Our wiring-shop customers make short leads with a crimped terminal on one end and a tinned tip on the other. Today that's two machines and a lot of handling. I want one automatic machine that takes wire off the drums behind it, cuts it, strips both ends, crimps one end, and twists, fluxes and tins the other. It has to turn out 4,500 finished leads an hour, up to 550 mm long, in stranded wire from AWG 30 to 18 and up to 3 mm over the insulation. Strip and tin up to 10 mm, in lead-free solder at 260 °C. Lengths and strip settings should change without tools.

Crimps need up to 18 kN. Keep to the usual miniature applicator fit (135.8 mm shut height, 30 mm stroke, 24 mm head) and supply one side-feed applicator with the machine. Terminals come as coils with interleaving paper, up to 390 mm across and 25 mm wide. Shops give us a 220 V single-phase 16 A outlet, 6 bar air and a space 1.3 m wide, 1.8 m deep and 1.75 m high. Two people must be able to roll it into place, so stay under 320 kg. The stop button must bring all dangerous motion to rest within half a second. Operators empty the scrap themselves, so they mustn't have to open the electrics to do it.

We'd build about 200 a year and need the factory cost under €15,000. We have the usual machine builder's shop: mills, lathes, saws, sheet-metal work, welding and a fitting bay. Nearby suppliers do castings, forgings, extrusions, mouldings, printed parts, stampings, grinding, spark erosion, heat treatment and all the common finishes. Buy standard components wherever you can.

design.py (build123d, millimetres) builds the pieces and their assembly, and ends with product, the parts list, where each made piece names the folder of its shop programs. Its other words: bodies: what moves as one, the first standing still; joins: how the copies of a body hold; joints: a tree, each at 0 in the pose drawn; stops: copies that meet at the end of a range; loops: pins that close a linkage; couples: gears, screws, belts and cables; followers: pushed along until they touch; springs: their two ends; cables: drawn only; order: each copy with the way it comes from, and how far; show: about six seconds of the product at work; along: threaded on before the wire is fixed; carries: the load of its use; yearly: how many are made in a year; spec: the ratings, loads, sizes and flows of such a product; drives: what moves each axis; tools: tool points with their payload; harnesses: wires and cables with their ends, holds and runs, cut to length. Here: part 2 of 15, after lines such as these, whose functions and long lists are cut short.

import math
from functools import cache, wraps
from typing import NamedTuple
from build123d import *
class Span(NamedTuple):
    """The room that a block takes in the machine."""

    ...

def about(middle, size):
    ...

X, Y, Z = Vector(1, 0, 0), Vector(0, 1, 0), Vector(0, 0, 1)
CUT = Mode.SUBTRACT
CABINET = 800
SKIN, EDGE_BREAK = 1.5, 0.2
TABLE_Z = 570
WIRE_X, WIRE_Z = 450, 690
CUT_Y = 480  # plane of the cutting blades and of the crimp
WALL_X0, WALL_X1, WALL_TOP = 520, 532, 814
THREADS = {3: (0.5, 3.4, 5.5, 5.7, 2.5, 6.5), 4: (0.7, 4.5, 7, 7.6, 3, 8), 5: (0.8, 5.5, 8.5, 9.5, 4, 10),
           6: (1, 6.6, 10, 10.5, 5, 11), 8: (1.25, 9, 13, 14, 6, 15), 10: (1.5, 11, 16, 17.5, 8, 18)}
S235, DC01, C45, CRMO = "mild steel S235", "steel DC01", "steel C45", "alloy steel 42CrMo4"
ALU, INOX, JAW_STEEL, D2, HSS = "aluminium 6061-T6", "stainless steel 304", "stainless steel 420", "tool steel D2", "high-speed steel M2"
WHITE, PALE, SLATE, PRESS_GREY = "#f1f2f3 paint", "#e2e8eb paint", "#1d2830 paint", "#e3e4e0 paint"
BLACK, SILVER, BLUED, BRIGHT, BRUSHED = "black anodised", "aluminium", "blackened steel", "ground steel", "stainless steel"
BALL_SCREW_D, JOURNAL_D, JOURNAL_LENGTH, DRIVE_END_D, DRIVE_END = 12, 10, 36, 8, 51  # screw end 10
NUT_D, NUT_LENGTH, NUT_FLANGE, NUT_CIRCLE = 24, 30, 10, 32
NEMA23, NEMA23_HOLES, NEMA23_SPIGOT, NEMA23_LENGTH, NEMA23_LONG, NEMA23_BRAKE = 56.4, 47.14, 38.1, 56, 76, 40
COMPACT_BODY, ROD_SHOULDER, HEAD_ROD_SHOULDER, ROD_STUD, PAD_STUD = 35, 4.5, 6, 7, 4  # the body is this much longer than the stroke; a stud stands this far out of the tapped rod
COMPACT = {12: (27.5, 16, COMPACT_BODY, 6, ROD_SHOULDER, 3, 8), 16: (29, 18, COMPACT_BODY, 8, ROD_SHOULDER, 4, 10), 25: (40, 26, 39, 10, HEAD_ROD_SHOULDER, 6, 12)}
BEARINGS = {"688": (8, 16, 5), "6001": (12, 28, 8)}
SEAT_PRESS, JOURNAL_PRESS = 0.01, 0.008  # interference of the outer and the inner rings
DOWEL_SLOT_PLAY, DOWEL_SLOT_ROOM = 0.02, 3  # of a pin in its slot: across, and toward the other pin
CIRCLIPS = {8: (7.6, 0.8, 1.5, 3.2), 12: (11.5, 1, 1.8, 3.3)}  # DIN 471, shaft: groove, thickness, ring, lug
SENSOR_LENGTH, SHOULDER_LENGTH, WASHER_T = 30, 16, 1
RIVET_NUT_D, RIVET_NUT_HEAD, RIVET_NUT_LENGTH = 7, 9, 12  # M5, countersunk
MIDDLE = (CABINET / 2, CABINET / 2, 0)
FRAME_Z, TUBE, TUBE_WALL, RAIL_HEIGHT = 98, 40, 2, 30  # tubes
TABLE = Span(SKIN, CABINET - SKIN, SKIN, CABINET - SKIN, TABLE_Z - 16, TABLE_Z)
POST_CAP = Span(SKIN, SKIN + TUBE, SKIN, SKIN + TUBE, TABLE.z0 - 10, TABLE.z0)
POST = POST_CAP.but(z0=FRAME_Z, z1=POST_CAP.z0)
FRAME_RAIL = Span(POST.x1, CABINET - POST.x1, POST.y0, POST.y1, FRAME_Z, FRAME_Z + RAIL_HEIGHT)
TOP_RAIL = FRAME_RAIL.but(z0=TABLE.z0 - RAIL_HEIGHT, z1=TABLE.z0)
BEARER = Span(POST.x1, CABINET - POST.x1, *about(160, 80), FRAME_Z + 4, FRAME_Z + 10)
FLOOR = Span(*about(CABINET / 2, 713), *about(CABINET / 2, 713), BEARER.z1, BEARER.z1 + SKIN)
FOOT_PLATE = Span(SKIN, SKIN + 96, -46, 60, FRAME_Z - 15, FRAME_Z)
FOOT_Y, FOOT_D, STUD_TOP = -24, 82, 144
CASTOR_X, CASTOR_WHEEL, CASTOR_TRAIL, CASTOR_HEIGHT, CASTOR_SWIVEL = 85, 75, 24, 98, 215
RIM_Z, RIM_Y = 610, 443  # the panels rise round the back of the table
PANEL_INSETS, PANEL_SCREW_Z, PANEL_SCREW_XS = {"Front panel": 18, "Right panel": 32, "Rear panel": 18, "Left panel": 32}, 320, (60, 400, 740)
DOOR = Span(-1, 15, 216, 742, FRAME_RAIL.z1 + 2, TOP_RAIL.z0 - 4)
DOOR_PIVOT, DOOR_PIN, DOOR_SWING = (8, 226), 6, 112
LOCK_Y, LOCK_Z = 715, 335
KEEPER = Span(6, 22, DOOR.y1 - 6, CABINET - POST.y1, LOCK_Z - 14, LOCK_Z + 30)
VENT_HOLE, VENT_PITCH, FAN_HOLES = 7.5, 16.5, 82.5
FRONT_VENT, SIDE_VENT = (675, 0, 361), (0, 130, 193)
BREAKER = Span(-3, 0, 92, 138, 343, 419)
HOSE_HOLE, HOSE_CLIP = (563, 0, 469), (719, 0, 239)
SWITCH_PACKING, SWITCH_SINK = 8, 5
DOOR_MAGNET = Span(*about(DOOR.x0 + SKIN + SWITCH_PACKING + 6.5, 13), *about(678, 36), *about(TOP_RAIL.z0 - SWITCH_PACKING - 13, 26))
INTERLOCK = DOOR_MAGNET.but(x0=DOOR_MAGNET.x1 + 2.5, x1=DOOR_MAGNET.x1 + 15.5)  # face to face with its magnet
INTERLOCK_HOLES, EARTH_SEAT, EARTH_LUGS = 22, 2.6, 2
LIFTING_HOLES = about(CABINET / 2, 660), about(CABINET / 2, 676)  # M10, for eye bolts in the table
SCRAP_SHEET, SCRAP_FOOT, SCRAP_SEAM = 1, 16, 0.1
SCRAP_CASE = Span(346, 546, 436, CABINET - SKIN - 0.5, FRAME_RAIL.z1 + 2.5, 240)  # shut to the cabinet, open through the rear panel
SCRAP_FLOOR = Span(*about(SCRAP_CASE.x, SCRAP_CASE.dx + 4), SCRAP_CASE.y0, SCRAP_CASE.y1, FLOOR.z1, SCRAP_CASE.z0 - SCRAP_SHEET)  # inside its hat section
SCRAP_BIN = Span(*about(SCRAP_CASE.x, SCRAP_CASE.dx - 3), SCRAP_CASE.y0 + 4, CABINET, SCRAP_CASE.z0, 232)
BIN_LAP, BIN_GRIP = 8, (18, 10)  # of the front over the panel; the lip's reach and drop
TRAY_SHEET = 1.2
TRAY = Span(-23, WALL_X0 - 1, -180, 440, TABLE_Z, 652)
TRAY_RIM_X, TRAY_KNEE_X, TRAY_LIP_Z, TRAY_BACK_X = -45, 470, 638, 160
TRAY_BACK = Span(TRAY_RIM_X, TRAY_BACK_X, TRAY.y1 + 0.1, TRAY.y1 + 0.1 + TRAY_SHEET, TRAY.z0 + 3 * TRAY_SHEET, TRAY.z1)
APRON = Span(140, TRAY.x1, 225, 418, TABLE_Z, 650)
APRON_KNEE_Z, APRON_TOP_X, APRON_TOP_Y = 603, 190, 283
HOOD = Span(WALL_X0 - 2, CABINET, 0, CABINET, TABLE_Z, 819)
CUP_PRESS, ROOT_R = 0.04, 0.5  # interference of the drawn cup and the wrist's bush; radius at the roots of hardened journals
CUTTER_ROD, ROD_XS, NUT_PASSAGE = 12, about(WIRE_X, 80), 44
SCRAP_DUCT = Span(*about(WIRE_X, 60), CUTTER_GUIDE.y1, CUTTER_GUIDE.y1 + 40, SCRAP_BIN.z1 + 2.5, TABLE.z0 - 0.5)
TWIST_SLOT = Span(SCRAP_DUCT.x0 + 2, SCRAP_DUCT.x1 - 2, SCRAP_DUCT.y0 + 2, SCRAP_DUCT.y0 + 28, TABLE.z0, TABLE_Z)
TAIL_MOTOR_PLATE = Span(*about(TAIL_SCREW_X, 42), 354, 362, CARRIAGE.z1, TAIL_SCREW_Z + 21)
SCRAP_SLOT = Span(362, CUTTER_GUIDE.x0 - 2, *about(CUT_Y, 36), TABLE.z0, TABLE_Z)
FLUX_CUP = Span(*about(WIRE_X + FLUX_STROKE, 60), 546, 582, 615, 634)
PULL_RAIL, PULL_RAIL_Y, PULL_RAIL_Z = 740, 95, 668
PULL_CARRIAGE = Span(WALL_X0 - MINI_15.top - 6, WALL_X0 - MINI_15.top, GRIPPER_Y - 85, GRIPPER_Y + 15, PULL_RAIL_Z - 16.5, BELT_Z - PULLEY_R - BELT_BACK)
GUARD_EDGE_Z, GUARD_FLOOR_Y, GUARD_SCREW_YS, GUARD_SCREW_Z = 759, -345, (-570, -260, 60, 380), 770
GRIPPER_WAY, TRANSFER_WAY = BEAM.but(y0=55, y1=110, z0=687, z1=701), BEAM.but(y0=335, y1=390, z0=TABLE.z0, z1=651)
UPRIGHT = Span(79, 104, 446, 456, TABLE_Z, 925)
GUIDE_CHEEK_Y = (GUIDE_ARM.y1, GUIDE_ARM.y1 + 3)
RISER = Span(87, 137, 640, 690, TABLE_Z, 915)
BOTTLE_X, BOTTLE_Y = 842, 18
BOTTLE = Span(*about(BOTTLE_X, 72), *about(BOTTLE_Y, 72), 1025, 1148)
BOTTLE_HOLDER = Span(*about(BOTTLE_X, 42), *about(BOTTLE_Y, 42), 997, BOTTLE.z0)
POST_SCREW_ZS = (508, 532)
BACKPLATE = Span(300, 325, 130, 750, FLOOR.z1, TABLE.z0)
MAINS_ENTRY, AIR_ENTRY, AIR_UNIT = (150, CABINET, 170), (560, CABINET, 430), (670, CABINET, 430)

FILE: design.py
JET_SUPPLY, JET_LINE_Y, THROTTLE_Z, REDUCER_Z = (UPRIGHT.x1 + 7, UPRIGHT.y, TABLE_Z), UPRIGHT.y0 - 7, 743, 940
FLUX_SPOUT = Span(WALL_X1, WALL_X1 + 26, *about(FLUX_CUP.y, 28), 642, 654)
FLUX_SUMP = Span(540, 580, 534, 552, TABLE_Z - 4, TABLE_Z)
BOTTLE_PORT = (BOTTLE_HOLDER.x0, BOTTLE_Y, BOTTLE.z0 - 16)
DRAIN_TAP = (633, 0, 296)
PENDANT_ENTRY, CONDUIT_HOLE = (0, 520, 590), 20
WAYS = {"riser": (RISER.x, RISER.y, 40), "pendant": (105, 520, 40), "transfer": (375, 372, 40), "pad": (388, 528, 20), "lamp": (340, 508, 20), "pinch": (450, 700, 40), "pot": (342, 628, 20),
        "chopper": (364, 440, 20), "hoses": (570, 195, 40), "front": (720, 370, 40), "middle": (720, 440, 40), "rear": (745, 700, 40), "feed": (678, 735, 40)}  # holes in the table (x, y, diameter)
LOOP_BAR = Span(TAIL_MOTOR_PLATE.x1 - 10, 362, TAIL_MOTOR_PLATE.y1, TAIL_MOTOR_PLATE.y1 + 3, 636, 644)
LOOP_TAB = Span(509.5, 517, PULL_CARRIAGE.y0 - 14, PULL_CARRIAGE.y0, PULL_CARRIAGE.z1 - 6.5, PULL_CARRIAGE.z1 - 3)
TIE_BARS, TIE_BAR_D, TIE_BAR_LENGTH, TIE_BAR_STUD = {"Beam": (WALL_X1, 390, 800), "Wall": (WALL_X1, 538, 649)}, 8, 130, 7
TRANSFER_CHAIN, PULL_CHAIN = (420, LOOP_BAR.y1 + 10, TABLE_Z + 6.5), (WALL_X0 - 6.7, 30, GRIPPER_WAY.z)  # the bundle's axis at the fixed end
TRANSFER_CHAIN_R, PULL_CHAIN_R, TRANSFER_CHAIN_RUN, PULL_CHAIN_RUN = 32, 20, 105, 68
TRANSFER_CHAIN_END = Span(LOOP_BAR.x1 - 16, LOOP_BAR.x1, LOOP_BAR.y1, TRANSFER_CHAIN[1] - 6.6, *about(LOOP_BAR.z, 12))
PULL_CHAIN_END = Span(PULL_CARRIAGE.x1, PULL_CHAIN[0] - 6.1, LOOP_TAB.y0 - 17, LOOP_TAB.y0 - 1, *about(PULL_CHAIN[2] + 2 * PULL_CHAIN_R, 12))
CHAIN_TROUGH = Span(PULL_CARRIAGE.x1 + 1.5, WALL_X0, GUARD_FLOOR_Y, PULL_CHAIN[1] + 5, PULL_RAIL_Z + 8.5, PULL_CHAIN[2] + 2)


# ======================================================================== Features


def frame(at, way=Z, x_dir=None):
    """A place whose z axis points along way."""
    return Plane(origin=at, z_dir=way, x_dir=x_dir or (Y if abs(way.X) > 0.9 else X)).location


def spot(place, *at):
    return (place * Pos(*at)).position


def heading(place, way):
    return spot(place, *way) - place.position


def swung(at, x=0, y=0, z=0):
    """A turn about a point of the machine."""
    return Pos(*at) * Rot(x, y, z) * Pos(*at).inverse()


def grid(xs, ys, zs):
    xs, ys, zs = (v if isinstance(v, (list, tuple)) else [v] for v in (xs, ys, zs))
    return [(x, y, z) for x in xs for y in ys for z in zs]


def square(pitch, z=0):
    return grid(about(0, pitch), about(0, pitch), z)


def bolt_circle(d, z=0):
    return square(d / math.sqrt(2), z)


def outline(plane, corners):
    """A sketch through corners (u, v) or (u, v, radius)."""
    with BuildSketch(plane) as sketch:
        corners = list(corners)
        area = sum(a[0] * b[1] - b[0] * a[1] for a, b in zip(corners, corners[1:] + corners[:1]))
        Polygon(*[c[:2] for c in (corners if area > 0 else corners[::-1])], align=None)
        for u, v, radius in (c for c in corners if len(c) == 3 and c[2]):
            fillet(sketch.vertices().sort_by_distance((u, v, 0))[0], radius)
    return sketch.sketch


def across(way, at):
    """The sketch plane square to an axis: (y, z) for X, (x, z) for Y, (x, y) for Z."""
    return Plane.YZ.offset(at) if way.X else Plane.XZ.offset(-at) if way.Y else Plane.XY.offset(at)


def prism(way, start, end, corners, mode=Mode.ADD):
    add(extrude(outline(across(way, start), corners), end - start, dir=way, mode=Mode.PRIVATE), mode=mode)


def block(span, r=0, way=Z, mode=Mode.ADD):
    """A block; its edges along way are rounded by r."""
    s = Span(*span)
    if not r:
        with Locations((s.x, s.y, s.z)):
            Box(s.dx, s.dy, s.dz, mode=mode)
        return
    ends, (u0, u1, v0, v1) = (s[:2], s[2:]) if way.X else (s[2:4], s[:2] + s[4:]) if way.Y else (s[4:], s[:4])
    prism(way, *ends, [(u0, v0, r), (u1, v0, r), (u1, v1, r), (u0, v1, r)], mode)


def pocket(span, r=0, way=Z):
    block(span, r, way, CUT)


def rod(d, at, way, length, mode=Mode.ADD):
    """A cylinder from a point, or from each of a list of points."""
    with Locations(*[frame(p, way) for p in (at if isinstance(at, list) else [at])]):
        Cylinder(d / 2, length, align=(Align.CENTER, Align.CENTER, Align.MIN), mode=mode)


def bore(d, at, way, depth):
    rod(d, at, way, depth, CUT)


def turned(profile, at=(0, 0, 0), way=Z, mode=Mode.ADD):
    """A profile of (radius, height) revolved about an axis."""
    solid = revolve(outline(Plane.XZ, profile), Axis.Z, mode=Mode.PRIVATE)
    with Locations(frame(at, way)):
        add(solid, mode=mode)


def shaft(start, *steps, hole=0):
    """Steps (diameter, height at which it ends) along z."""
    heights = [start] + [end for _, end in steps]
    turned([(hole / 2, start), *[(d / 2, h) for (d, end), begin in zip(steps, heights) for h in (begin, end)], (hole / 2, heights[-1])])


def polygon(flats, sides=6):
    r = flats / 2 / math.cos(math.pi / sides)
    return [(r * math.cos((2 * k + 1) * math.pi / sides), r * math.sin((2 * k + 1) * math.pi / sides)) for k in range(sides)]


def folded(way, start, end, path, t=SKIN, r=None):
    """Sheet bent along a path; the metal lies to the left of it. A third number at a corner is its inside radius."""
    points = [Vector(*p[:2]) for p in path]
    runs = [(b - a).normalized() for a, b in zip(points, points[1:])]
    face, back = [], []
    for given, p, a, b in zip(path, points, runs[:1] + runs, runs + runs[-1:]):
        q, bend = p + Z.cross(a + b) * (t / (1 + a.dot(b))), a.cross(b).Z
        inside = given[2] if len(given) == 3 else r or t
        radii = (0, 0) if abs(bend) < 1e-6 else (inside + t, inside) if bend > 0 else (inside, inside + t)
        face.append((p.X, p.Y, radii[0]))
        back.append((q.X, q.Y, radii[1]))
    prism(way, start, end, face + back[::-1])


def trim(corners, back=0):
    """Cuts a patch out of a slanted sheet, square to it, and so far back beyond the patch's edges."""
    patch = Wire.make_polygon(corners)
    add(extrude(Face(patch.offset_2d(back, Kind.INTERSECTION) if back else patch), 2 * SKIN, both=True, mode=Mode.PRIVATE), mode=CUT)


def box_tube(span, wall, way):
    s = Span(*span)
    x, y, z = (wall * (1 - abs(v)) for v in way)
    block(s, 2 * wall, way)
    pocket((s.x0 + x, s.x1 - x, s.y0 + y, s.y1 - y, s.z0 + z, s.z1 - z), wall, way)


# ======================================================================== Parts list and screw schedule
PIECES, PLACES, MAKERS, SCREWS, TAPS, REAMED, SLOTTED, DOWELS, JOINS, COVERED = {}, {}, {}, [], [], [], [], {}, [], {}
# Sheet that a hand meets, and that is too large to tumble, has its cut edges broken with a brush: piece, thickness
DEBURRED = {**dict.fromkeys([*PANEL_INSETS, "Hood", "Hood back", "Puller cover", "Cover end"], SKIN), **dict.fromkeys(["Tray", "Tray rim", "Apron side", "Strip ramp"], TRAY_SHEET),
            "Scrap bin": SCRAP_SHEET, "Guide cheek": GUIDE_CHEEK_Y[1] - GUIDE_CHEEK_Y[0]}


class Screw(NamedTuple):
    copy: str
    d: int
    length: float
    seat: Vector  # under the head
    way: Vector  # from head to tip
    grip: float  # from the seat to the tapped face
    sink: float  # depth of the counterbore
    through: list
    into: str
    then: tuple  # further moves, from the mouth of its hole into the open


def copy_of(name):
    return name if name.rpartition("-")[2].isdigit() else f"{name}-1"


def copies(*names):
    """All copies of each piece named; a copy's name stands for itself."""
    return [c for n in names for c in ([f"{n}-{k + 1}" for k in range(len(PLACES[n]))] if n in PLACES else [n])]


def pair(name, k):
    return [f"{name}-{2 * k - 1}", f"{name}-{2 * k}"]


def place_of(copy):
    name, _, number = copy_of(copy).rpartition("-")
    return PLACES[name][int(number) - 1]


def datum(name):
    """Puts the piece's own origin where its first copy stands, so that its features take the machine's named sizes."""
    return Locations(PLACES[name][0].inverse())


def screws(size, way, points, grip, through, into, sink=0, head="Cap", at=Location(), then=()):
    """A screw at each point of the tapped face. Both the holes and the screws come from this schedule.

    Screws in the press and on whatever moves are set with medium thread locker.
    """
    d, length = (int(v) for v in size[1:].split("x"))
    name = f"{head} screw {size}"
    PIECES[name] = {"bought": f"{dict(Cap='ISO4762', Button='ISO7380', Set='ISO4026')[head]} {size}"}
    way, through = heading(at, way), [copy_of(n) for n in ([through] if isinstance(through, str) else through)]
    for point in points if isinstance(points, list) else [points]:
        seat = spot(at, *point) - way * grip
        PLACES.setdefault(name, []).append(Plane(origin=seat, z_dir=-way).location)
        SCREWS.append(Screw(f"{name}-{len(PLACES[name])}", d, length, seat, way, grip, sink, through, copy_of(into), tuple(tuple(heading(at, m)) for m in then)))


def table_screws(size, points, into):
    """Screws driven up through the table."""
    screws(size, Z, points, TABLE.dz, "Table", into, then=[Z * -RAIL_HEIGHT])


def set_screw(size, way, tip, into, onto, at=Location(), sink=0):
    screws(size, way, tuple(Vector(tip) - way * int(size.split("x")[1])), 0, onto, into, sink, head="Set", at=at)


def tapped(name, d, points, way, depth):
    """Tapped holes for what isn't in the screw schedule."""
    TAPS.extend((copy_of(name), d, point, way, depth) for point in points)


def dowels(size, way, points, sunk, seat, located, reamed=True, slotted=False):
    """Pins at points of a joint face, pressed so far into their seat; way leads into the piece that they locate, which is reamed too unless it has a running fit of its own.

    slotted: the second pin stands in a slot that points at the first, so that their distance may scatter.
    """
    d, length = (int(v) for v in size.split("x"))
    name, depth = f"Dowel {size}", length - sunk + 1
    PIECES[name] = {"bought": f"ISO2338 {size}"}
    for k, point in enumerate(points):
        PLACES.setdefault(name, []).append(frame(Vector(point) - way * sunk, way))
        DOWELS.setdefault(located, []).append(f"{name}-{len(PLACES[name])}")
        REAMED.append((copy_of(seat), d, point, -way, sunk + 1))
        if slotted and k:
            SLOTTED.append((located, d, frame(point, way, Vector(point) - points[0]), depth))
        elif reamed:
            REAMED.append((copy_of(located), d, point, way, depth))
        join("press", seat, DOWELS[located][-1])  # m6 in H7, a transition fit, shut in between the two pieces


def dowel_slots(name):
    """Cuts the slots that the schedule gives a piece for its dowels."""
    for _, d, at, depth in (slot for slot in SLOTTED if slot[0] == name):
        with Locations(at):
            pocket((*about(0, d + DOWEL_SLOT_ROOM), *about(0, d + DOWEL_SLOT_PLAY), 0, depth), 0.45 * d)


def holes(name):
    """The piece's screw holes in its own coordinates: (kind, diameter, mouth, way, depth)."""
    found = []
    for copy, place in zip(copies(name), PLACES[name]):
        for s in (s for s in SCREWS if copy == s.into or copy in s.through):
            seat, way = spot(place.inverse(), *s.seat), heading(place.inverse(), s.way)
            pitch, clear, *_, counterbore = THREADS[s.d]
            if s.copy.startswith("Set"):
                cuts = [("tap", s.d, seat - way * (s.length + s.sink), 2 * s.length + s.sink + s.d / 2)] * (copy == s.into)
            else:
                cuts = [("tap", s.d, seat + way * s.grip, s.length - s.grip + (0.5 if "bought" in PIECES[name] else 3 * pitch))] * (copy == s.into)
                cuts += [("clear", clear, seat, s.grip)] * bool(s.grip and copy in s.through)
                cuts += [("counterbore", counterbore, seat - way * s.sink, s.sink)] * bool(s.sink and copy == s.through[0])
            found += [(kind, d, mouth, way, depth) for kind, d, mouth, depth in cuts]
        found += [(kind, d, spot(place.inverse(), *mouth), heading(place.inverse(), way), depth)
                  for kind, schedule in (("tap", TAPS), ("ream", REAMED)) for owner, d, mouth, way, depth in schedule if owner == copy]
    return list(dict.fromkeys((kind, d, tuple(round(v, 3) + 0 for v in p), tuple(round(v, 6) + 0 for v in way), depth) for kind, d, p, way, depth in found))


def drill(blank, kind, d, mouth, way, depth, root):
    """What a hole takes away. A blind one that would leave only a skin goes through; root rounds a counterbore's floor."""
    floor, skin = Vector(mouth) + Vector(way) * depth, 1 + 0.3 * d
    breaks_out = kind in ("tap", "ream") and blank.is_inside(floor) and not blank.is_inside(floor + Vector(way) * skin)
    cut = Solid.make_cylinder(d / 2, depth + skin * breaks_out, Plane(origin=mouth, z_dir=way))
    return cut.fillet(root, [cut.edges().sort_by(Axis(mouth, way))[-1]]) if root and kind == "counterbore" else cut


def edges_broken(sheet, t):
    """The sheet with a chamfer along both sides of each cut."""
    sides = {}
    for face in sheet.faces():
        for edge in face.edges():
            sides.setdefault(edge, []).append(face.normal_at(edge @ 0.5))
    return sheet.chamfer(EDGE_BREAK, None, [edge for edge, normals in sides.items() if normals[0].dot(normals[-1]) < 0.9 and abs(edge.length - t) > 0.001])


def listed(name, entry, places):
    """Enters a piece in the parts list, breaks its edges and drills it as the schedules say."""
    PIECES[name], PLACES[name] = entry, list(places)

    def enter(shape):
        @cache
        @wraps(shape)
        def drilled(as_cut=False):
            blank = shape()
            drills = [drill(blank, "folder" in entry and kind, *hole, ROOT_R * (entry.get("material") == D2)) for kind, *hole in holes(name)]
            with BuildPart() as part:
                add(edges_broken(blank, DEBURRED[name]) if name in DEBURRED and not as_cut else blank)
                if drills:
                    add(drills, mode=CUT)
                with datum(name):
                    dowel_slots(name)
            return part.part

        MAKERS[name] = drilled
        return drilled

    return enter


def made(name, material, finish, *places, **more):
    return listed(name, {"folder": name.lower().replace(" ", "_"), "material": material, "finish": finish, **more}, places)


def bought(name, sold_as, material, finish, grams, *places, **more):
    return listed(name, {"bought": sold_as, "material": material, "finish": finish, "grams": grams, **more}, places)


def standard(name, sold_as, *places):
    return listed(name, {"bought": sold_as}, places)


def another(name, place):
    """One more copy of a stock part that several units share."""
    PLACES.setdefault(name, []).append(place)
    return copies(name)[-1]


def thread(male, d, pitch, start, end):
    """A thread between two points of a piece, or two heights on its z axis."""
    start, end = (list(p) if isinstance(p, (tuple, Vector)) else [0, 0, p] for p in (start, end))
    return {"male": male, "d": d, "pitch": pitch, "from": start, "to": end}


def join(how, first, *others):
    JOINS.extend([copy_of(other), copy_of(first), how] for other in others)


@cache
def make_screw(head, d, length):
    _, _, cap, button, key, _ = THREADS[d]
    tip = [(0, -length), (0.38 * d, -length), (d / 2, 0.12 * d - length), (d / 2, 0)]
    top = {"Cap": d, "Button": 0.55 * d, "Set": 0}[head]
    crown = {"Cap": [(cap / 2, 0), (cap / 2, 0.9 * d), (0.45 * cap, top)], "Set": [],
             "Button": [(button / 2, 0), (button / 2, 0.1 * d), (0.4 * button, 0.36 * d), (0.22 * button, top)]}[head]
    with BuildPart() as screw:
        turned([*tip, *crown, (0, top)])
        prism(Z, top - 0.4 * d, top, polygon(key if head == "Cap" else 0.55 * d), CUT)
    return screw.part


@cache
def make_dowel(d, length):
    with BuildPart() as pin:
        shaft(0, (d, length))
        chamfer(pin.edges().filter_by(GeomType.CIRCLE), d / 16)
    return pin.part


# ======================================================================== Shapes of catalogue units


def rail_section(g, play=0):
    w, h = g.width / 2 + play, g.height
    half = [(w, 0), (w, 0.45 * h), (w - 1, 0.58 * h), (w - 1, 0.68 * h), (w, 0.8 * h), (w, h + play)]
    return half + [(-u, v) for u, v in half[::-1]]


def guide_rail(g, length):
    with BuildPart() as rail:
        prism(X, *about(0, length), rail_section(g))
    return rail.part


def guide_block(g):
    with BuildPart() as carriage:
        block((*about(0, g.block_length - 13), *about(0, g.block_width), g.gap, g.top))
        block((*about(0, g.block_length), *about(0, g.block_width - 1), g.gap, g.top - 0.5))  # end caps and wipers
        prism(X, *about(0, g.block_length), rail_section(g, 0.1), CUT)
    return carriage.part


def rail_screws(g, length, at, rail, carriage, bed):
    count, carriage = int((length - 12) // g.pitch) + 1, copy_of(carriage)
    stands = spot(at.inverse(), *place_of(carriage).position).X
    for x in ((k - (count - 1) / 2) * g.pitch for k in range(count)):
        screws(g.screw, -Z, (x, 0, 0), g.height - g.sink, rail, bed, g.sink, at=at, then=[Z * g.top])
        if abs(x - stands) < (g.block_length + THREADS[int(g.screw[1])][2]) / 2:  # the carriage is pushed along for these
            COVERED[SCREWS[-1].copy] = (carriage, tuple(heading(at, X) * -math.copysign(g.block_length + 8, stands)))


def block_screws(g, size, grip, at, load, carriage, sink=0, head="Cap"):
    screws(size, -Z, grid(about(0, g.holes_along), about(0, g.holes_across), g.top), grip, load, carriage, sink, head, at)


def ball_screw(length, tail=0):
    with BuildPart() as screw:
        shaft(-DRIVE_END, (DRIVE_END_D, -JOURNAL_LENGTH), (JOURNAL_D, 0), (BALL_SCREW_D, length), *[(DRIVE_END_D, length + tail)] * bool(tail))
    return screw.part


def ball_nut():
    with BuildPart() as nut:
        shaft(-NUT_FLANGE, (40, 0), (NUT_D, NUT_LENGTH), hole=BALL_SCREW_D + 0.2)
        block((-20, 20, -15, 15, -NUT_FLANGE, NUT_LENGTH), mode=Mode.INTERSECT)
    return nut.part


def nut_screws(at, nut, housing, size="M4x25"):
    screws(size, Z, bolt_circle(NUT_CIRCLE), NUT_FLANGE, nut, housing, at=at)


def sleeve(inside, outside, length):
    with BuildPart() as part:
        shaft(0, (outside, length), hole=inside)
    return part.part


def hex_nut(d, flats, height):
    with BuildPart() as nut:
        prism(Z, 0, height, polygon(flats))
        bore(d, (0, 0, 0), Z, height)
    return nut.part


def weld_stud(d, length):
    with BuildPart() as stud:
        shaft(0, (d + 1.5, 1), (d, length))
    return stud.part


def proximity_sensor():
    """M8 barrel with its plug; the sensing face lies on z = 0 and looks up."""
    with BuildPart() as sensor:
        shaft(-50, (7, -35), (8, 0))
    return sensor.part


def sensor_seat(sensor):
    bore(8, sensor.position, heading(sensor, -Z), SENSOR_LENGTH)


def sensor_thread(sensor, holder, wall):
    """M8 x 1 through the holder's rear wall."""
    x, _, z = sensor.position - holder.corner.position
    return [thread(False, 8, 1, (x, holder.dy, z), (x, holder.dy - wall, z))]


def bearing_ring(number, outer):
    inside, outside, width = BEARINGS[number]
    race = inside + 0.32 * (outside - inside)
    return sleeve(race + 0.2, outside, width) if outer else sleeve(inside, race, width)


def seat_of(number):
    return BEARINGS[number][1] - SEAT_PRESS


def journal_of(number):
    return BEARINGS[number][0] + JOURNAL_PRESS


def circlip(d):
    groove, t, ring, lug = CIRCLIPS[d]
    with BuildPart() as clip:
        rod(groove + 1.6 * ring, (0, 0.2 * ring, 0), Z, t)
        block((*about(0, 0.8 * d), -groove / 2 - 0.8 * lug, 0, 0, t), 1)
        bore(groove, (0, 0, 0), Z, t)
        pocket((*about(0, d / 4), -d, 0, 0, t))
        bore(1.2, grid(about(0, d / 2), -groove / 2 - 0.4 * lug, 0), Z, t)
    return clip.part


def circlip_groove(d, start):
    groove, t, *_ = CIRCLIPS[d]
    turned([(groove / 2, start), (d, start), (d, start + t + 0.1), (groove / 2, start + t + 0.1)], mode=CUT)


def compact_body(size, stroke):
    """The front face lies on z = 0 and the rod comes out upward; the M5 ports face -y."""
    side, _, dead, rod_d, *_ = COMPACT[size]
    length = dead + stroke
    with BuildPart() as body:
        block((*about(0, side), *about(0, side), -length, 0), 3)
        for x in about(0, side - 3):  # sensor grooves
            pocket((*about(x, 3), -2.5, 2.5, -length, 0))
        bore(rod_d + 0.2, (0, 0, 0), -Z, length - 12)
        bore(5, grid(0, -side / 2, (-6, 6 - length)), Y, 4.5)
    return body.part


def compact_rod(size, stroke):
    *_, dead, rod_d, shoulder, d, depth = COMPACT[size]
    with BuildPart() as part:
        shaft(12 - dead - stroke, (rod_d, shoulder))
        bore(d, (0, 0, shoulder), -Z, depth)
    return part.part


def compact_name(size, stroke):
    *_, d, depth = COMPACT[size]
    return f"compact air cylinder {size} x {stroke}, through-hole mounting, rod tapped M{d} x {depth}"


def rod_thread(size):
    *_, shoulder, d, depth = COMPACT[size]
    return [thread(False, d, THREADS[d][0], shoulder, shoulder - depth)]


def stud_place(size, cylinder, out=ROD_STUD):
    """A stud, set in the rod with thread locker, draws the load up against the rod's end."""
    return cylinder * Pos(0, 0, COMPACT[size][4] + out)


def port_threads(size, stroke):
    half = COMPACT[size][0] / 2
    return [thread(False, 5, 0.8, (0, -half, z), (0, 4.5 - half, z)) for z in (-6, 6 - COMPACT[size][2] - stroke)]


def stepper_case(side, length, spigot, shaft_d):
    with BuildPart() as case:
        block((*about(0, side), *about(0, side), -length, 0), 4)
        rod(spigot, (0, 0, 0), Z, 1.6)
        bore(shaft_d + 0.2, (0, 0, 1.6), -Z, length - 8.4)
    return case.part


def nema23_case(length):
    blank = stepper_case(NEMA23, length, NEMA23_SPIGOT, 8)
    with BuildPart() as case:
        add(blank)
        for x, y, _ in square(NEMA23 - 9):  # room for the screws
            pocket((*about(x, 9), *about(y, 9), -length, -5))
    return case.part


def stepper_shaft(d, reach, length, flat=0):
    with BuildPart() as part:
        shaft(10.5 - length, (d, reach))
        if flat:
            pocket((d / 2 - 0.5, d, -d, d, reach - flat, reach))
    return part.part


# ======================================================================== Cabinet
SIDES = [swung(MIDDLE, z=90 * k) for k in range(4)]  # front, right, rear, left
FOOT_PLACES = [side * Pos(x, FOOT_Y, 0) for side in SIDES[::2] for x in (FOOT_PLATE.x, CABINET - FOOT_PLATE.x)]
CASTOR_PLACES = [side * Pos(x, BEARER.y, BEARER.z0) for side in SIDES[::2] for x in (CASTOR_X, CABINET - CASTOR_X)]
FORK_PLACES = [Pos(at.position) * Rot(0, 0, CASTOR_SWIVEL) for at in CASTOR_PLACES]
WHEEL_PLACES = [at * frame((CASTOR_TRAIL, 0, CASTOR_WHEEL / 2 - CASTOR_HEIGHT), Y) for at in FORK_PLACES]
LOCK_PLACES = [side * frame((DOOR.x0, LOCK_Y, LOCK_Z), -X, Z) for side in SIDES[::2]]
FAN_PLACE = frame(Vector(FRONT_VENT) + Y * SKIN, Y)
FOOT, CASTOR = "levelling foot M16 x 100, steel base 82, rubber pad, 800 kg", "swivel castor, top plate 70 x 70, 75 x 26 nylon, 120 kg"
LOCK, FAN = "quarter-turn panel lock with flush handle", "axial fan with brushless motor, 92 x 92 x 25, 24 V 3 W, 87 m3/h"
MAIN_BREAKER = "flush-mounted residual-current breaker and main switch, 2-pole C13 230 V"
PANEL_NUTS = [(panel, tube, SIDES[k] * frame((x, SKIN, z), -Y)) for k, (panel, inset) in enumerate(PANEL_INSETS.items())
              for near, far in [((f"Frame post-{k + 1}", inset), (f"Frame post-{(k + 1) % 4 + 1}", CABINET - inset))]
              for tube, x, z in [(*near, FRAME_RAIL.z), (*far, FRAME_RAIL.z),
                                 *([(*far, PANEL_SCREW_Z)] if k % 2 else [(*near, PANEL_SCREW_Z), (f"Frame rail-{k + 1}", CABINET / 2, FRAME_RAIL.z)])]]
RIVET_NUTS = [("Frame post-2", frame(at, X)) for at in grid(TABLE.x1, BOTTLE_Y, POST_SCREW_ZS)] + [(tube, at) for _, tube, at in PANEL_NUTS]


def rivet_nut_seats(name):
    """Each tube of a kind has the seats that any of them needs."""
    seats = [place_of(tube).inverse() * at for tube, at in RIVET_NUTS if tube in copies(name)]
    with Locations(*{tuple(round(v) for v in at.position): at for at in seats}.values()):
        CounterSinkHole(RIVET_NUT_D / 2, RIVET_NUT_HEAD / 2, TUBE_WALL, 90)


@made("Frame post", S235, PALE, *[side * POST.corner for side in SIDES])
def make_frame_post():
    with BuildPart() as post:
        with datum("Frame post"):
            box_tube(POST, TUBE_WALL, Z)
        rivet_nut_seats("Frame post")
    return post.part


@made("Frame rail", S235, PALE, *[side * rail.corner for rail in (FRAME_RAIL, TOP_RAIL) for side in SIDES])
def make_frame_rail():
    with BuildPart() as rail:
        with datum("Frame rail"):
            box_tube(FRAME_RAIL, TUBE_WALL, X)
        rivet_nut_seats("Frame rail")
    return rail.part


@bought("Rivet nut", "blind rivet nut M5, countersunk, steel, set in a 7 hole", "zinc steel", "zinc steel", 1.7, *[at for _, at in RIVET_NUTS])
def make_rivet_nut():
    r, head = RIVET_NUT_D / 2, RIVET_NUT_HEAD / 2
    with BuildPart() as nut:
        turned([(2.5, 0), (head, 0), (r, r - head), (r, -RIVET_NUT_LENGTH), (2.5, -RIVET_NUT_LENGTH)])
    return nut.part


@made("Post cap", S235, PALE, *[side * POST_CAP.corner for side in SIDES])
def make_post_cap():
    with BuildPart() as cap, datum("Post cap"):
        block(POST_CAP, 2 * TUBE_WALL)
    return cap.part


@made("Castor bearer", S235, PALE, *[side * BEARER.corner for side in SIDES[::2]])
def make_castor_bearer():
    with BuildPart() as bearer, datum("Castor bearer"):
        block(BEARER)
    return bearer.part


@made("Foot plate", S235, WHITE, *[at * Pos(0, 0, FOOT_PLATE.z0) for at in FOOT_PLACES], threads=[thread(False, 16, 2, 0, FOOT_PLATE.dz)])
def make_foot_plate():
    with BuildPart() as plate, datum("Foot plate"):
        block(FOOT_PLATE, 16)
        bore(16, (FOOT_PLATE.x, FOOT_Y, FOOT_PLATE.z0), Z, FOOT_PLATE.dz)  # foot M16
        bore(6.6, grid(about(FOOT_PLATE.x, 72), FOOT_Y - 6, FOOT_PLATE.z0), Z, FOOT_PLATE.dz)  # for the shipping bolts
    return plate.part


@bought("Levelling foot", FOOT, "steel", "chrome", 620, *FOOT_PLACES, threads=[thread(True, 16, 2, 54, STUD_TOP)])
def make_levelling_foot():
    with BuildPart() as foot:
        turned([(0, 7), (FOOT_D / 2, 7), (FOOT_D / 2, 18, 4), (22, 23), (13, 34), (8, 34), (8, STUD_TOP - 1), (7, STUD_TOP), (0, STUD_TOP)])
        prism(Z, 41, 54, polygon(24))
    return foot.part


@bought("Foot pad", FOOT, "rubber", "#c8401e rubber", 45, *FOOT_PLACES)
def make_foot_pad():
    with BuildPart() as pad:
        turned([(0, 0), (FOOT_D / 2, 0, 2), (FOOT_D / 2, 7), (0, 7)])
    return pad.part


@standard("Foot nut", "ISO4035 M16", *[at * frame((0, 0, FOOT_PLATE.z0), -Z) for at in FOOT_PLACES])
def make_foot_nut():
    return hex_nut(16, 24, 8)


@bought("Castor plate", CASTOR, "steel", "zinc steel", 130, *CASTOR_PLACES)
def make_castor_plate():
    with BuildPart() as plate:
        block((-35, 35, -35, 35, -3, 0), 6)
        shaft(-20, (20, -17.1), (12, -9), (48, -3))
    return plate.part


@bought("Castor fork", CASTOR, "steel", "zinc steel", 170, *FORK_PLACES)
def make_castor_fork():
    axle = CASTOR_WHEEL / 2 - CASTOR_HEIGHT
    with BuildPart() as fork:
        prism(Y, -17, 17, [(-18, -15), (22, -15), (CASTOR_TRAIL + 11, axle - 10, 8), (CASTOR_TRAIL - 9, axle - 10, 8)])
        pocket((-40, 60, -14, 14, -CASTOR_HEIGHT, -17))
        rod(52, (0, 0, -17), Z, 7.9)
        bore(12.2, (0, 0, -17), Z, 8)
        rod(10, (CASTOR_TRAIL, -20, axle), Y, 40)
    return fork.part


@bought("Castor wheel", CASTOR, "PA6", "black plastic", 110, *WHEEL_PLACES)
def make_castor_wheel():
    r = CASTOR_WHEEL / 2
    side = [(5.1, 13.8), (10, 13.8), (12, 9), (r - 10, 9), (r - 8, 13), (r, 13, 4)]
    with BuildPart() as wheel:
        turned(side + [(p[0], -p[1], *p[2:]) for p in side[::-1]])
    return wheel.part


@made("Floor pan", DC01, PALE, FLOOR.corner)
def make_floor_pan():
    with BuildPart() as pan, datum("Floor pan"):
        block(FLOOR, 5)
    return pan.part


@made("Table", S235, "nickel steel", TABLE.corner)
def make_table():
    with BuildPart() as table, datum("Table"):
        block(TABLE, 2 * TUBE_WALL)
        bore(NUT_PASSAGE, (WIRE_X, CUT_Y, TABLE_Z), -Z, TABLE.dz)
        bore(CUTTER_ROD + 2, grid(ROD_XS, CUT_Y, TABLE_Z), -Z, TABLE.dz)
        pocket(TWIST_SLOT, 6)
        for x, y, d in WAYS.values():
            bore(d, (x, y, TABLE_Z), -Z, TABLE.dz)
        pocket(FLUX_SUMP, 6)
        pocket(SCRAP_SLOT, 5)  # for the chopped carrier and the slugs
        bore(3, [JET_SUPPLY, (FLUX_SUMP.x, FLUX_SUMP.y, TABLE_Z)], -Z, TABLE.dz)
    return table.part


def table_grommet(d):
    """Once the cables are in, the bores in the table are packed with sealing compound against strands and slivers; it is left undrawn"""
    with BuildPart() as grommet:
        shaft(-TABLE.dz, (d + 0.1, 0), (d + 4, SKIN), hole=d - 2)
    return grommet.part


def grommets(name, d, *more):
    places = [Pos(x, y, TABLE_Z) for x, y, size in WAYS.values() if size == d]
    return bought(name, f"push-in cable grommet {d} x {d - 2}, 16 long, silicone", "silicone", "black rubber", d / 10, *places, *more)


@grommets("Small table grommet", 20, frame(PENDANT_ENTRY, -X))
def make_small_table_grommet():
    return table_grommet(20)


@grommets("Table grommet", 40)
def make_table_grommet():
    return table_grommet(40)


def vent_field(fan=False):
    """Staggered holes about the origin; a fan's screws take the four at the corners."""
    spots = [(i * VENT_PITCH / 2, j * VENT_PITCH / 2, 0) for i in range(-5, 6) for j in range(-5, 6) if (i + j) % 2 == 0 and not (fan and abs(i * j) == 25)]
    bore(VENT_HOLE, spots, Z, SKIN)


def door_opening():
    pocket((0, SKIN, DOOR.y0 - 3, DOOR.y1 + 2, DOOR.z0 - 2, DOOR.z1 + 2), 1, X)


@made("Front panel", DC01, PALE, Pos(0, 0, FRAME_Z))
def make_front_panel():
    with BuildPart() as panel, datum("Front panel"):
        block((0, CABINET, 0, SKIN, FRAME_Z, TABLE_Z))
        bore(16, HOSE_HOLE, Y, SKIN)
        with Locations(frame(FRONT_VENT, Y)):
            vent_field(fan=True)
    return panel.part


@made("Left panel", DC01, PALE, Pos(0, SKIN, FRAME_Z))
def make_left_panel():
    with BuildPart() as panel, datum("Left panel"):
        folded(Y, SKIN, CABINET - SKIN, [(30, RIM_Z), (0, RIM_Z), (0, FRAME_Z - 24)])
        pocket((0, 30, 0, RIM_Y, TABLE_Z, RIM_Z))
        pocket((0, SKIN, DOOR.y0, CABINET, 0, FRAME_Z - 12))
        door_opening()
        bore(CONDUIT_HOLE, PENDANT_ENTRY, X, SKIN)
        pocket((0, SKIN, *about(BREAKER.y, 37), *about(BREAKER.z, 57)))
        with Locations(frame(SIDE_VENT, X)):
            vent_field()
    return panel.part


@made("Right panel", DC01, PALE, Pos(CABINET - SKIN, SKIN, FRAME_Z))
def make_right_panel():
    with BuildPart() as panel, datum("Right panel"), Locations(SIDES[2]):
        block((0, SKIN, SKIN, CABINET - SKIN, FRAME_Z, TABLE_Z))
        door_opening()
        bore(9, grid(0, CABINET - BOTTLE_Y, POST_SCREW_ZS), X, SKIN)  # clears the rivet nuts' heads
    return panel.part


@made("Rear panel", DC01, PALE, Pos(0, CABINET - SKIN, FRAME_Z))
def make_rear_panel():
    with BuildPart() as panel, datum("Rear panel"):
        prism(Y, CABINET - SKIN, CABINET, [(0, FRAME_Z), (CABINET, FRAME_Z), (CABINET, TABLE_Z), (HOOD.x0 - 1, TABLE_Z), (HOOD.x0 - 1, RIM_Z, 3), (0, RIM_Z)])
        bore(20.2, MAINS_ENTRY, -Y, SKIN)
        bore(16, AIR_ENTRY, -Y, SKIN)
        pocket((*about(SCRAP_BIN.x, SCRAP_BIN.dx + 2), CABINET - SKIN, CABINET, *about(SCRAP_BIN.z, SCRAP_BIN.dz + 2)), 1, Y)
    return panel.part


@made("Door", DC01, SLATE, *[side * DOOR.corner for side in SIDES[::2]])
def make_door():
    d, bend = DOOR, 2 * SKIN
    with BuildPart() as door, datum("Door"):
        folded(Y, d.y0 + bend, d.y1 - bend, [(d.x1, d.z1), (d.x0, d.z1), (d.x0, d.z0), (d.x1, d.z0)])
        folded(Z, d.z0 + bend, d.z1 - bend, [(d.x1, d.y1), (d.x0, d.y1), (d.x0, d.y0), (d.x1, d.y0)])
        for _, y, z in grid(0, (d.y0, d.y1), (d.z0, d.z1)):  # corner reliefs
            pocket((d.x0, d.x1, *about(y, 2 * bend + 1), *about(z, 2 * bend + 1)))
        bore(DOOR_PIN + 0.3, (*DOOR_PIVOT, d.z0), Z, d.dz)
        bore(19, (d.x0, LOCK_Y, LOCK_Z), X, SKIN)
    return door.part

@made("Door pivot", "brass C360", "brass", *[side * frame((*DOOR_PIVOT, FRAME_RAIL.z1)) for side in SIDES[::2]],
      *[side * frame((*DOOR_PIVOT, TOP_RAIL.z0), -Z) for side in SIDES[::2]])
def make_door_pivot():
    with BuildPart() as pivot:
        shaft(0, (10, 2), (DOOR_PIN, 7))
    return pivot.part


@bought("Lock case", LOCK, "zinc", "black chrome", 70, *LOCK_PLACES)
def make_lock_case():
    with BuildPart() as case:
        block((-60, 18, -13, 13, 0, 5), 8)
        rod(18.5, (0, 0, 0), -Z, 17)
        bore(10.2, (0, 0, 5), -Z, 22)
    return case.part


@bought("Lock handle", LOCK, "zinc", "chrome", 32, *LOCK_PLACES)
def make_lock_handle():
    with BuildPart() as handle:
        shaft(-17.1, (10, 5.1), (20, 11))
        block((-45, 0, -5, 5, 5.5, 10), 3)
        block((-3.5, 3.5, -3.5, 3.5, -20.1, -17.1))
    return handle.part


@bought("Lock tongue", LOCK, "steel", "zinc steel", 15, *LOCK_PLACES)
def make_lock_tongue():
    with BuildPart() as tongue:
        block((-8, 8, -9, 38, -20.1, -17.1), 4)
        pocket((-3.5, 3.5, -3.5, 3.5, -20.1, -17.1))
    return tongue.part


@made("Door keeper", S235, PALE, *[side * KEEPER.corner for side in SIDES[::2]])
def make_door_keeper():
    with BuildPart() as keeper, datum("Door keeper"):
        block(KEEPER)
        pocket(KEEPER.but(x1=DOOR.x1, y1=DOOR.y1 + 3))  # the door shuts on this step
        pocket(KEEPER.but(x0=DOOR.x1 + 0.5, z1=LOCK_Z + 12))  # the tongue turns in behind this one
        pocket(KEEPER.but(y1=DOOR.y1 + 3, z1=LOCK_Z + 12))
    return keeper.part


@bought("Fan frame", FAN, "PBT-GF30", "black plastic", 60, FAN_PLACE)
def make_fan_frame():
    with BuildPart() as fan:
        block((-46, 46, -46, 46, 0, 25), 5)
        bore(88, (0, 0, 0), Z, 25)
        block((-45, 45, -3, 3, 22, 25))
        block((-3, 3, -45, 45, 22, 25))
        shaft(6, (8, 21), (34, 25))
    return fan.part


@bought("Fan rotor", FAN, "PBT-GF30", "black plastic", 35, FAN_PLACE)
def make_fan_rotor():
    with BuildPart() as rotor:
        shaft(3, (34, 20.8))
        with PolarLocations(28, 7), Locations(Location((0, 0, 12), (40, 0, 0))):
            Box(27, 20, 1.2)
        bore(8.2, (0, 0, 5.8), Z, 15)
    return rotor.part


@bought("Main breaker", MAIN_BREAKER, "PA6", "white plastic", 190, BREAKER.corner)
def make_main_breaker():
    with BuildPart() as breaker, datum("Main breaker"):
        block(BREAKER, 3, X)
        block((0, 60, *about(BREAKER.y, 36), *about(BREAKER.z, 56)))
        pocket((BREAKER.x0, -1, *about(BREAKER.y, 28), BREAKER.z - 28, BREAKER.z - 6))
    return breaker.part


@bought("Breaker toggle", MAIN_BREAKER, "PA6", "black plastic", 5, BREAKER.corner)
def make_breaker_toggle():
    with BuildPart() as toggle, datum("Breaker toggle"):
        prism(Y, *about(BREAKER.y, 24), [(BREAKER.x0, BREAKER.z + 4), (BREAKER.x0 - 8, BREAKER.z + 6, 2), (BREAKER.x0 - 8, BREAKER.z + 14, 2), (BREAKER.x0, BREAKER.z + 24)])
    return toggle.part


@bought("Breaker window", MAIN_BREAKER, "PC", "dark grey plastic", 2, BREAKER.corner)
def make_breaker_window():
    with BuildPart() as window, datum("Breaker window"):
        block((BREAKER.x0, -1, *about(BREAKER.y, 28), BREAKER.z - 28, BREAKER.z - 6))
    return window.part


@made("Scrap floor", DC01, "zinc steel", SCRAP_FLOOR.corner)
def make_scrap_floor():
    """Carries the drawer level with the frame's rail."""
    f = SCRAP_FLOOR
    left, right = about(f.x, f.dx + 2 * SCRAP_FOOT)
    with BuildPart() as floor, datum("Scrap floor"):
        folded(Y, f.y0, f.y1, [(left, f.z0), (f.x0, f.z0), (f.x0, f.z1), (f.x1, f.z1), (f.x1, f.z0), (right, f.z0)], SCRAP_SHEET)
        for xs in ((left, f.x0 + 1.5), (f.x1 - 1.5, right)):
            pocket((*xs, FLOOR.y1 - 4, f.y1, f.z0, SCRAP_CASE.z0))
    return floor.part


def end_wall(span, y, base, rim, t=SCRAP_SHEET):
    """Folds the end at y of a channel that runs along y, between its sides; base and rim are the heights of the channel's back and of its edges."""
    inward, rise = math.copysign(1, span.y - y), math.copysign(1, rim - base)
    root = y + inward * 3 * t
    pocket((span.x0, span.x1, *sorted((y, root)), *sorted((base, base + rise * 2.5 * t))))  # corner reliefs
    folded(X, span.x0 + 2.5 * t, span.x1 - 2.5 * t, [(y, rim), (y, base), (root, base)][::round(inward * rise)], t)
    block((span.x0 + t + SCRAP_SEAM, span.x1 - t - SCRAP_SEAM, *sorted((y, y + inward * t)), *sorted((rim, base + rise * 2.5 * t))))


@made("Scrap case", DC01, "zinc steel", SCRAP_CASE.corner)
def make_scrap_case():
    """Keeps the scrap and the jets' air from the electrics. Its corners are welded shut; both ducts come in through its roof, and are sealed to it with silicone."""
    c, d = SCRAP_CASE, SCRAP_DUCT
    with BuildPart() as case, datum("Scrap case"):
        folded(Y, c.y0, c.y1, [(c.x1, c.z0), (c.x1, c.z1), (c.x0, c.z1), (c.x0, c.z0)], SCRAP_SHEET)
        end_wall(c, c.y0, c.z1, c.z0)
        for side in DUCT_SIDES:
            (x0, x1), (y0, y1), _ = map(sorted, zip(spot(side, d.x0, d.y0, 0), spot(side, d.x1, d.y1, 0)))
            pocket((x0 - 0.5, x1 + 0.5, y0 - 0.5, y1 + 0.5, d.z0, c.z1), 4)
    return case.part


@made("Scrap bin", DC01, PALE, SCRAP_BIN.corner)
def make_scrap_bin():
    """A drawer, pulled out at the rear by the lip of its front, without opening the cabinet."""
    b, t, (reach, drop) = SCRAP_BIN, SCRAP_SHEET, BIN_GRIP
    face, top = b.y1 + t, b.z1 + BIN_LAP
    with BuildPart() as drawer, datum("Scrap bin"):
        folded(Y, b.y0, b.y1 - SCRAP_SEAM, [(b.x0, b.z1), (b.x0, b.z0), (b.x1, b.z0), (b.x1, b.z1)], t)
        for y in (b.y0, face):
            end_wall(b, y, b.z0, b.z1)
        folded(X, *about(b.x, b.dx + 2 * BIN_LAP), [(face, b.z0 + 3 * t), (face, top), (face + reach, top - drop)], t)
        with GridLocations(8, 0, 21, 1):  # the jets' air leaves here
            bore(3, (b.x, b.y1, b.z1 - 12), Y, t)
    return drawer.part


SAFETY_SWITCH = "coded magnetic safety door switch 26 x 36 x 13, 2 NC, 24 V, cable"
MAGNET_STUDS = [side * frame((DOOR.x0 + SKIN, y, DOOR_MAGNET.z), X) for side in SIDES[::2] for y in about(DOOR_MAGNET.y, INTERLOCK_HOLES)]
EARTH_POINTS = {"Frame post-4": frame((POST.x1, CABINET - POST.y, 230), X), "Hood-1": frame((HOOD.x1 - SKIN, 760, 630), -X), "Backplate-1": frame((BACKPLATE.x0, 738, 186), -X),
                **{rail: side * Pos(28, DOOR.y0 - 30, FRAME_RAIL.z1) for rail, side in zip(("Frame rail-4", "Frame rail-2"), SIDES[::2])},
                **{door: side * frame((DOOR.x0 + SKIN, DOOR.y0 + 50, 250), X) for door, side in zip(("Door-1", "Door-2"), SIDES[::2])},
                "Left panel-1": frame((SKIN, DOOR.y0 - 26, 280), X)}


@bought("Door switch", SAFETY_SWITCH, "PBT-GF30", "red plastic", 40, *[side * INTERLOCK.corner for side in SIDES[::2]])
def make_door_switch():
    with BuildPart() as switch, datum("Door switch"):
        block(INTERLOCK, 2)
    return switch.part


@bought("Door magnet", "coded magnet 26 x 36 x 13", "PBT-GF30", "red plastic", 18, *[side * DOOR_MAGNET.corner for side in SIDES[::2]])
def make_door_magnet():
    m = DOOR_MAGNET
    with BuildPart() as magnet, datum("Door magnet"):
        block(m, 2, X)
        bore(4.5, grid(m.x0, about(m.y, INTERLOCK_HOLES), m.z), X, m.dx)
        bore(11, grid(m.x1, about(m.y, INTERLOCK_HOLES), m.z), -X, 6)
    return magnet.part


@made("Switch spacer", "acetal (POM)", "black plastic", *[side * at for at in (frame((INTERLOCK.x, INTERLOCK.y, TOP_RAIL.z0), -Z, Y),
                                                                                frame((DOOR.x0 + SKIN, DOOR_MAGNET.y, DOOR_MAGNET.z), X, Y)) for side in SIDES[::2]])
def make_switch_spacer():
    """Brings switch and magnet face to face, and keeps both off the steel."""
    with BuildPart() as spacer:
        block((*about(0, INTERLOCK.dy), *about(0, INTERLOCK.dx), 0, SWITCH_PACKING), 2)
        bore(6, grid(about(0, INTERLOCK_HOLES), 0, 0), Z, SWITCH_PACKING)
    return spacer.part


@bought("Magnet stud", "weld stud M4 x 20, ISO 13918 PT", "mild steel", "copper", 2, *MAGNET_STUDS, threads=[thread(True, 4, 0.7, 2, 20)])
def make_magnet_stud():
    return weld_stud(4, 20)


@standard("Nut M4", "ISO4032 M4", *[at * Pos(0, 0, SWITCH_PACKING + DOOR_MAGNET.dx - 6) for at in MAGNET_STUDS])
def make_nut_m4():
    return hex_nut(4, 7, 3.2)


@bought("Earth stud", "weld stud M6 x 16, ISO 13918 PT", "mild steel", "copper", 3.7, *EARTH_POINTS.values(), threads=[thread(True, 6, 1, 2, 16)])
def make_earth_stud():
    return weld_stud(6, 16)


@standard("Earth washer", "ISO7089 M6", *[at * Pos(0, 0, 1) for at in EARTH_POINTS.values()])
def make_earth_washer():
    return sleeve(6.4, 12, EARTH_SEAT - 1)


@standard("Nut M6", "ISO4032 M6", *[at * Pos(0, 0, EARTH_SEAT + EARTH_LUGS) for at in EARTH_POINTS.values()])
def make_nut_m6():
    return hex_nut(6, 10, 5.2)


@bought("Inlet filter", "dust filter mat 96 x 96 in a self-adhesive frame", "ABS", "black plastic", 18, frame(Vector(SIDE_VENT) + X * SKIN, X))
def make_inlet_filter():
    with BuildPart() as holder:
        block((*about(0, 104), *about(0, 104), 0, 6), 4)
        pocket((*about(0, 94), *about(0, 94), 0, 4), 2)
        with GridLocations(19, 19, 5, 5):
            pocket((-8, 8, -8, 8, 4, 6))
    return holder.part


for k in range(1, 5):
    join("weld", f"Frame post-{k}", f"Post cap-{k}", f"Foot plate-{k}", *[f"Frame rail-{n + top}" for top in (0, 4) for n in (k, (k - 2) % 4 + 1)])
    for side in (-1, 1):
        screws("M6x8", Z, grid(27 * side, about(0, 54), 0), 3, f"Castor plate-{k}", f"Castor bearer-{(k + 1) // 2}", head="Button", at=CASTOR_PLACES[k - 1], then=[X * 50 * side])
    screws("M8x25", -Z, (POST.x, POST.y, TABLE.z0), 11, "Table", f"Post cap-{k}", 5, head="Button", at=SIDES[k - 1])
for nut, (tube, _) in zip(copies("Rivet nut"), RIVET_NUTS):
    join("crimp", tube, nut)
for nut, (panel, _, at) in zip(copies("Rivet nut")[len(POST_SCREW_ZS):], PANEL_NUTS):
    screws("M5x10", -Z, (0, 0, 0), SKIN, panel, nut, head="Button", at=at)
for panel, side in zip(PANEL_INSETS, SIDES):
    screws("M5x10", Y, grid(PANEL_SCREW_XS[panel == "Left panel":], SKIN, TABLE.z), SKIN, panel, "Table", head="Button", at=side)
for k, (side, rail) in enumerate(zip(SIDES[::2], (4, 2)), 1):
    join("weld", f"Castor bearer-{k}", "Frame rail-2", "Frame rail-4")
    screws("M4x8", -Z, grid((160, CABINET - 160), BEARER.y, BEARER.z1), SKIN, "Floor pan", f"Castor bearer-{k}", head="Button", at=side)
    screws("M3x12", -Z, (*DOOR_PIVOT, FRAME_RAIL.z1), 7, f"Door pivot-{k}", f"Frame rail-{rail}", at=side, then=[X * 80])
    screws("M3x12", Z, (*DOOR_PIVOT, TOP_RAIL.z0), 7, f"Door pivot-{k + 2}", f"Frame rail-{rail + 4}", at=side, then=[X * 80])
    screws("M5x10", Z, (0, 0, -20.1), 0, f"Lock tongue-{k}", f"Lock handle-{k}", head="Button", at=LOCK_PLACES[k - 1], then=[Z * -TUBE])
    join("weld", f"Frame post-{rail}", f"Door keeper-{k}")
    screws("M3x6", Z, grid((-50, -20), 0, 0), SKIN, f"Door-{k}", f"Lock case-{k}", head="Button", at=LOCK_PLACES[k - 1])
    screws("M4x35", Z, grid(INTERLOCK.x, about(INTERLOCK.y, INTERLOCK_HOLES), TOP_RAIL.z0), TOP_RAIL.z0 - INTERLOCK.z0 - SWITCH_SINK, [f"Door switch-{k}", f"Switch spacer-{k}"],
           f"Frame rail-{rail + 4}", SWITCH_SINK, head="Button", at=side, then=[X * -60])
    join("weld", f"Door-{k}", f"Magnet stud-{2 * k - 1}", f"Magnet stud-{2 * k}")  # stud welds
for k, owner in enumerate(EARTH_POINTS, 1):
    join("weld", owner, f"Earth stud-{k}")  # stud welds, masked for the powder
*TABLE_GROMMETS, CONDUIT_GROMMET = copies("Table grommet", "Small table grommet")
join("press", "Left panel", CONDUIT_GROMMET)
join("press", "Table", *TABLE_GROMMETS)
join("glue", "Left panel", "Inlet filter")
join("weld", "Scrap floor", "Scrap case")
screws("M5x10", -Z, grid(about(SCRAP_FLOOR.x, SCRAP_FLOOR.dx + SCRAP_FOOT + 2), about(CABINET - BEARER.y, 60), BEARER.z1), FLOOR.dz + SCRAP_SHEET, ["Scrap floor", "Floor pan"],
       "Castor bearer-2", head="Button", then=[Z * 140, X * 200])
tapped("Table", 10, grid(*LIFTING_HOLES, TABLE_Z), -Z, TABLE.dz)
screws("M4x8", Z, square(FAN_HOLES), SKIN, "Front panel", "Fan frame", head="Button", at=FAN_PLACE)
screws("M3x6", X, grid(0, BREAKER.y, about(BREAKER.z, 67)), BREAKER.dx, "Main breaker", "Left panel", head="Button")


# ======================================================================== Tray, apron, beam, wall, hood and cover
APRON_PATH = [(APRON.y1, APRON.z1), (APRON_TOP_Y, APRON.z1), (APRON.y0, APRON_KNEE_Z), (APRON.y0, APRON.z0)]
APRON_HIP = [(APRON.x0, APRON.y0, APRON_KNEE_Z), (APRON_TOP_X, APRON_TOP_Y, APRON.z1)]


@made("Tray", INOX, BRUSHED, TRAY.corner)
def make_tray():
    t = TRAY
    with BuildPart() as tray, datum("Tray"):
        folded(Y, t.y0, t.y1, [(t.x0, t.z1 - TRAY_SHEET), (t.x0, t.z0), (TRAY_KNEE_X, t.z0, 8), (t.x1, TRAY_LIP_Z)], TRAY_SHEET)
        root, bend = t.y1 - 2 * TRAY_SHEET, 2.5 * TRAY_SHEET  # the back is folded up from the floor, and closes the rim too
        pocket((t.x0, APRON.x0, root, t.y1, t.z0, t.z0 + bend))
        folded(X, t.x0 + bend, APRON.x0, [(root, t.z0), (TRAY_BACK.y1, t.z0), (TRAY_BACK.y1, t.z)], TRAY_SHEET)
        block(TRAY_BACK, 2 * TRAY_SHEET, Y)
        pocket(APRON.but(y1=t.y1, z1=APRON_KNEE_Z - 2))
        lean = (t.x1 - TRAY_KNEE_X) / (TRAY_LIP_Z - t.z0)
        trim([(TRAY_KNEE_X + lean * (z - t.z0), y, z) for y, z in [(t.y1 + 1, APRON.z1), *APRON_PATH[1:3], (APRON.y0, t.z0 + 20), (t.y1 + 1, t.z0 + 20)]])
    return tray.part
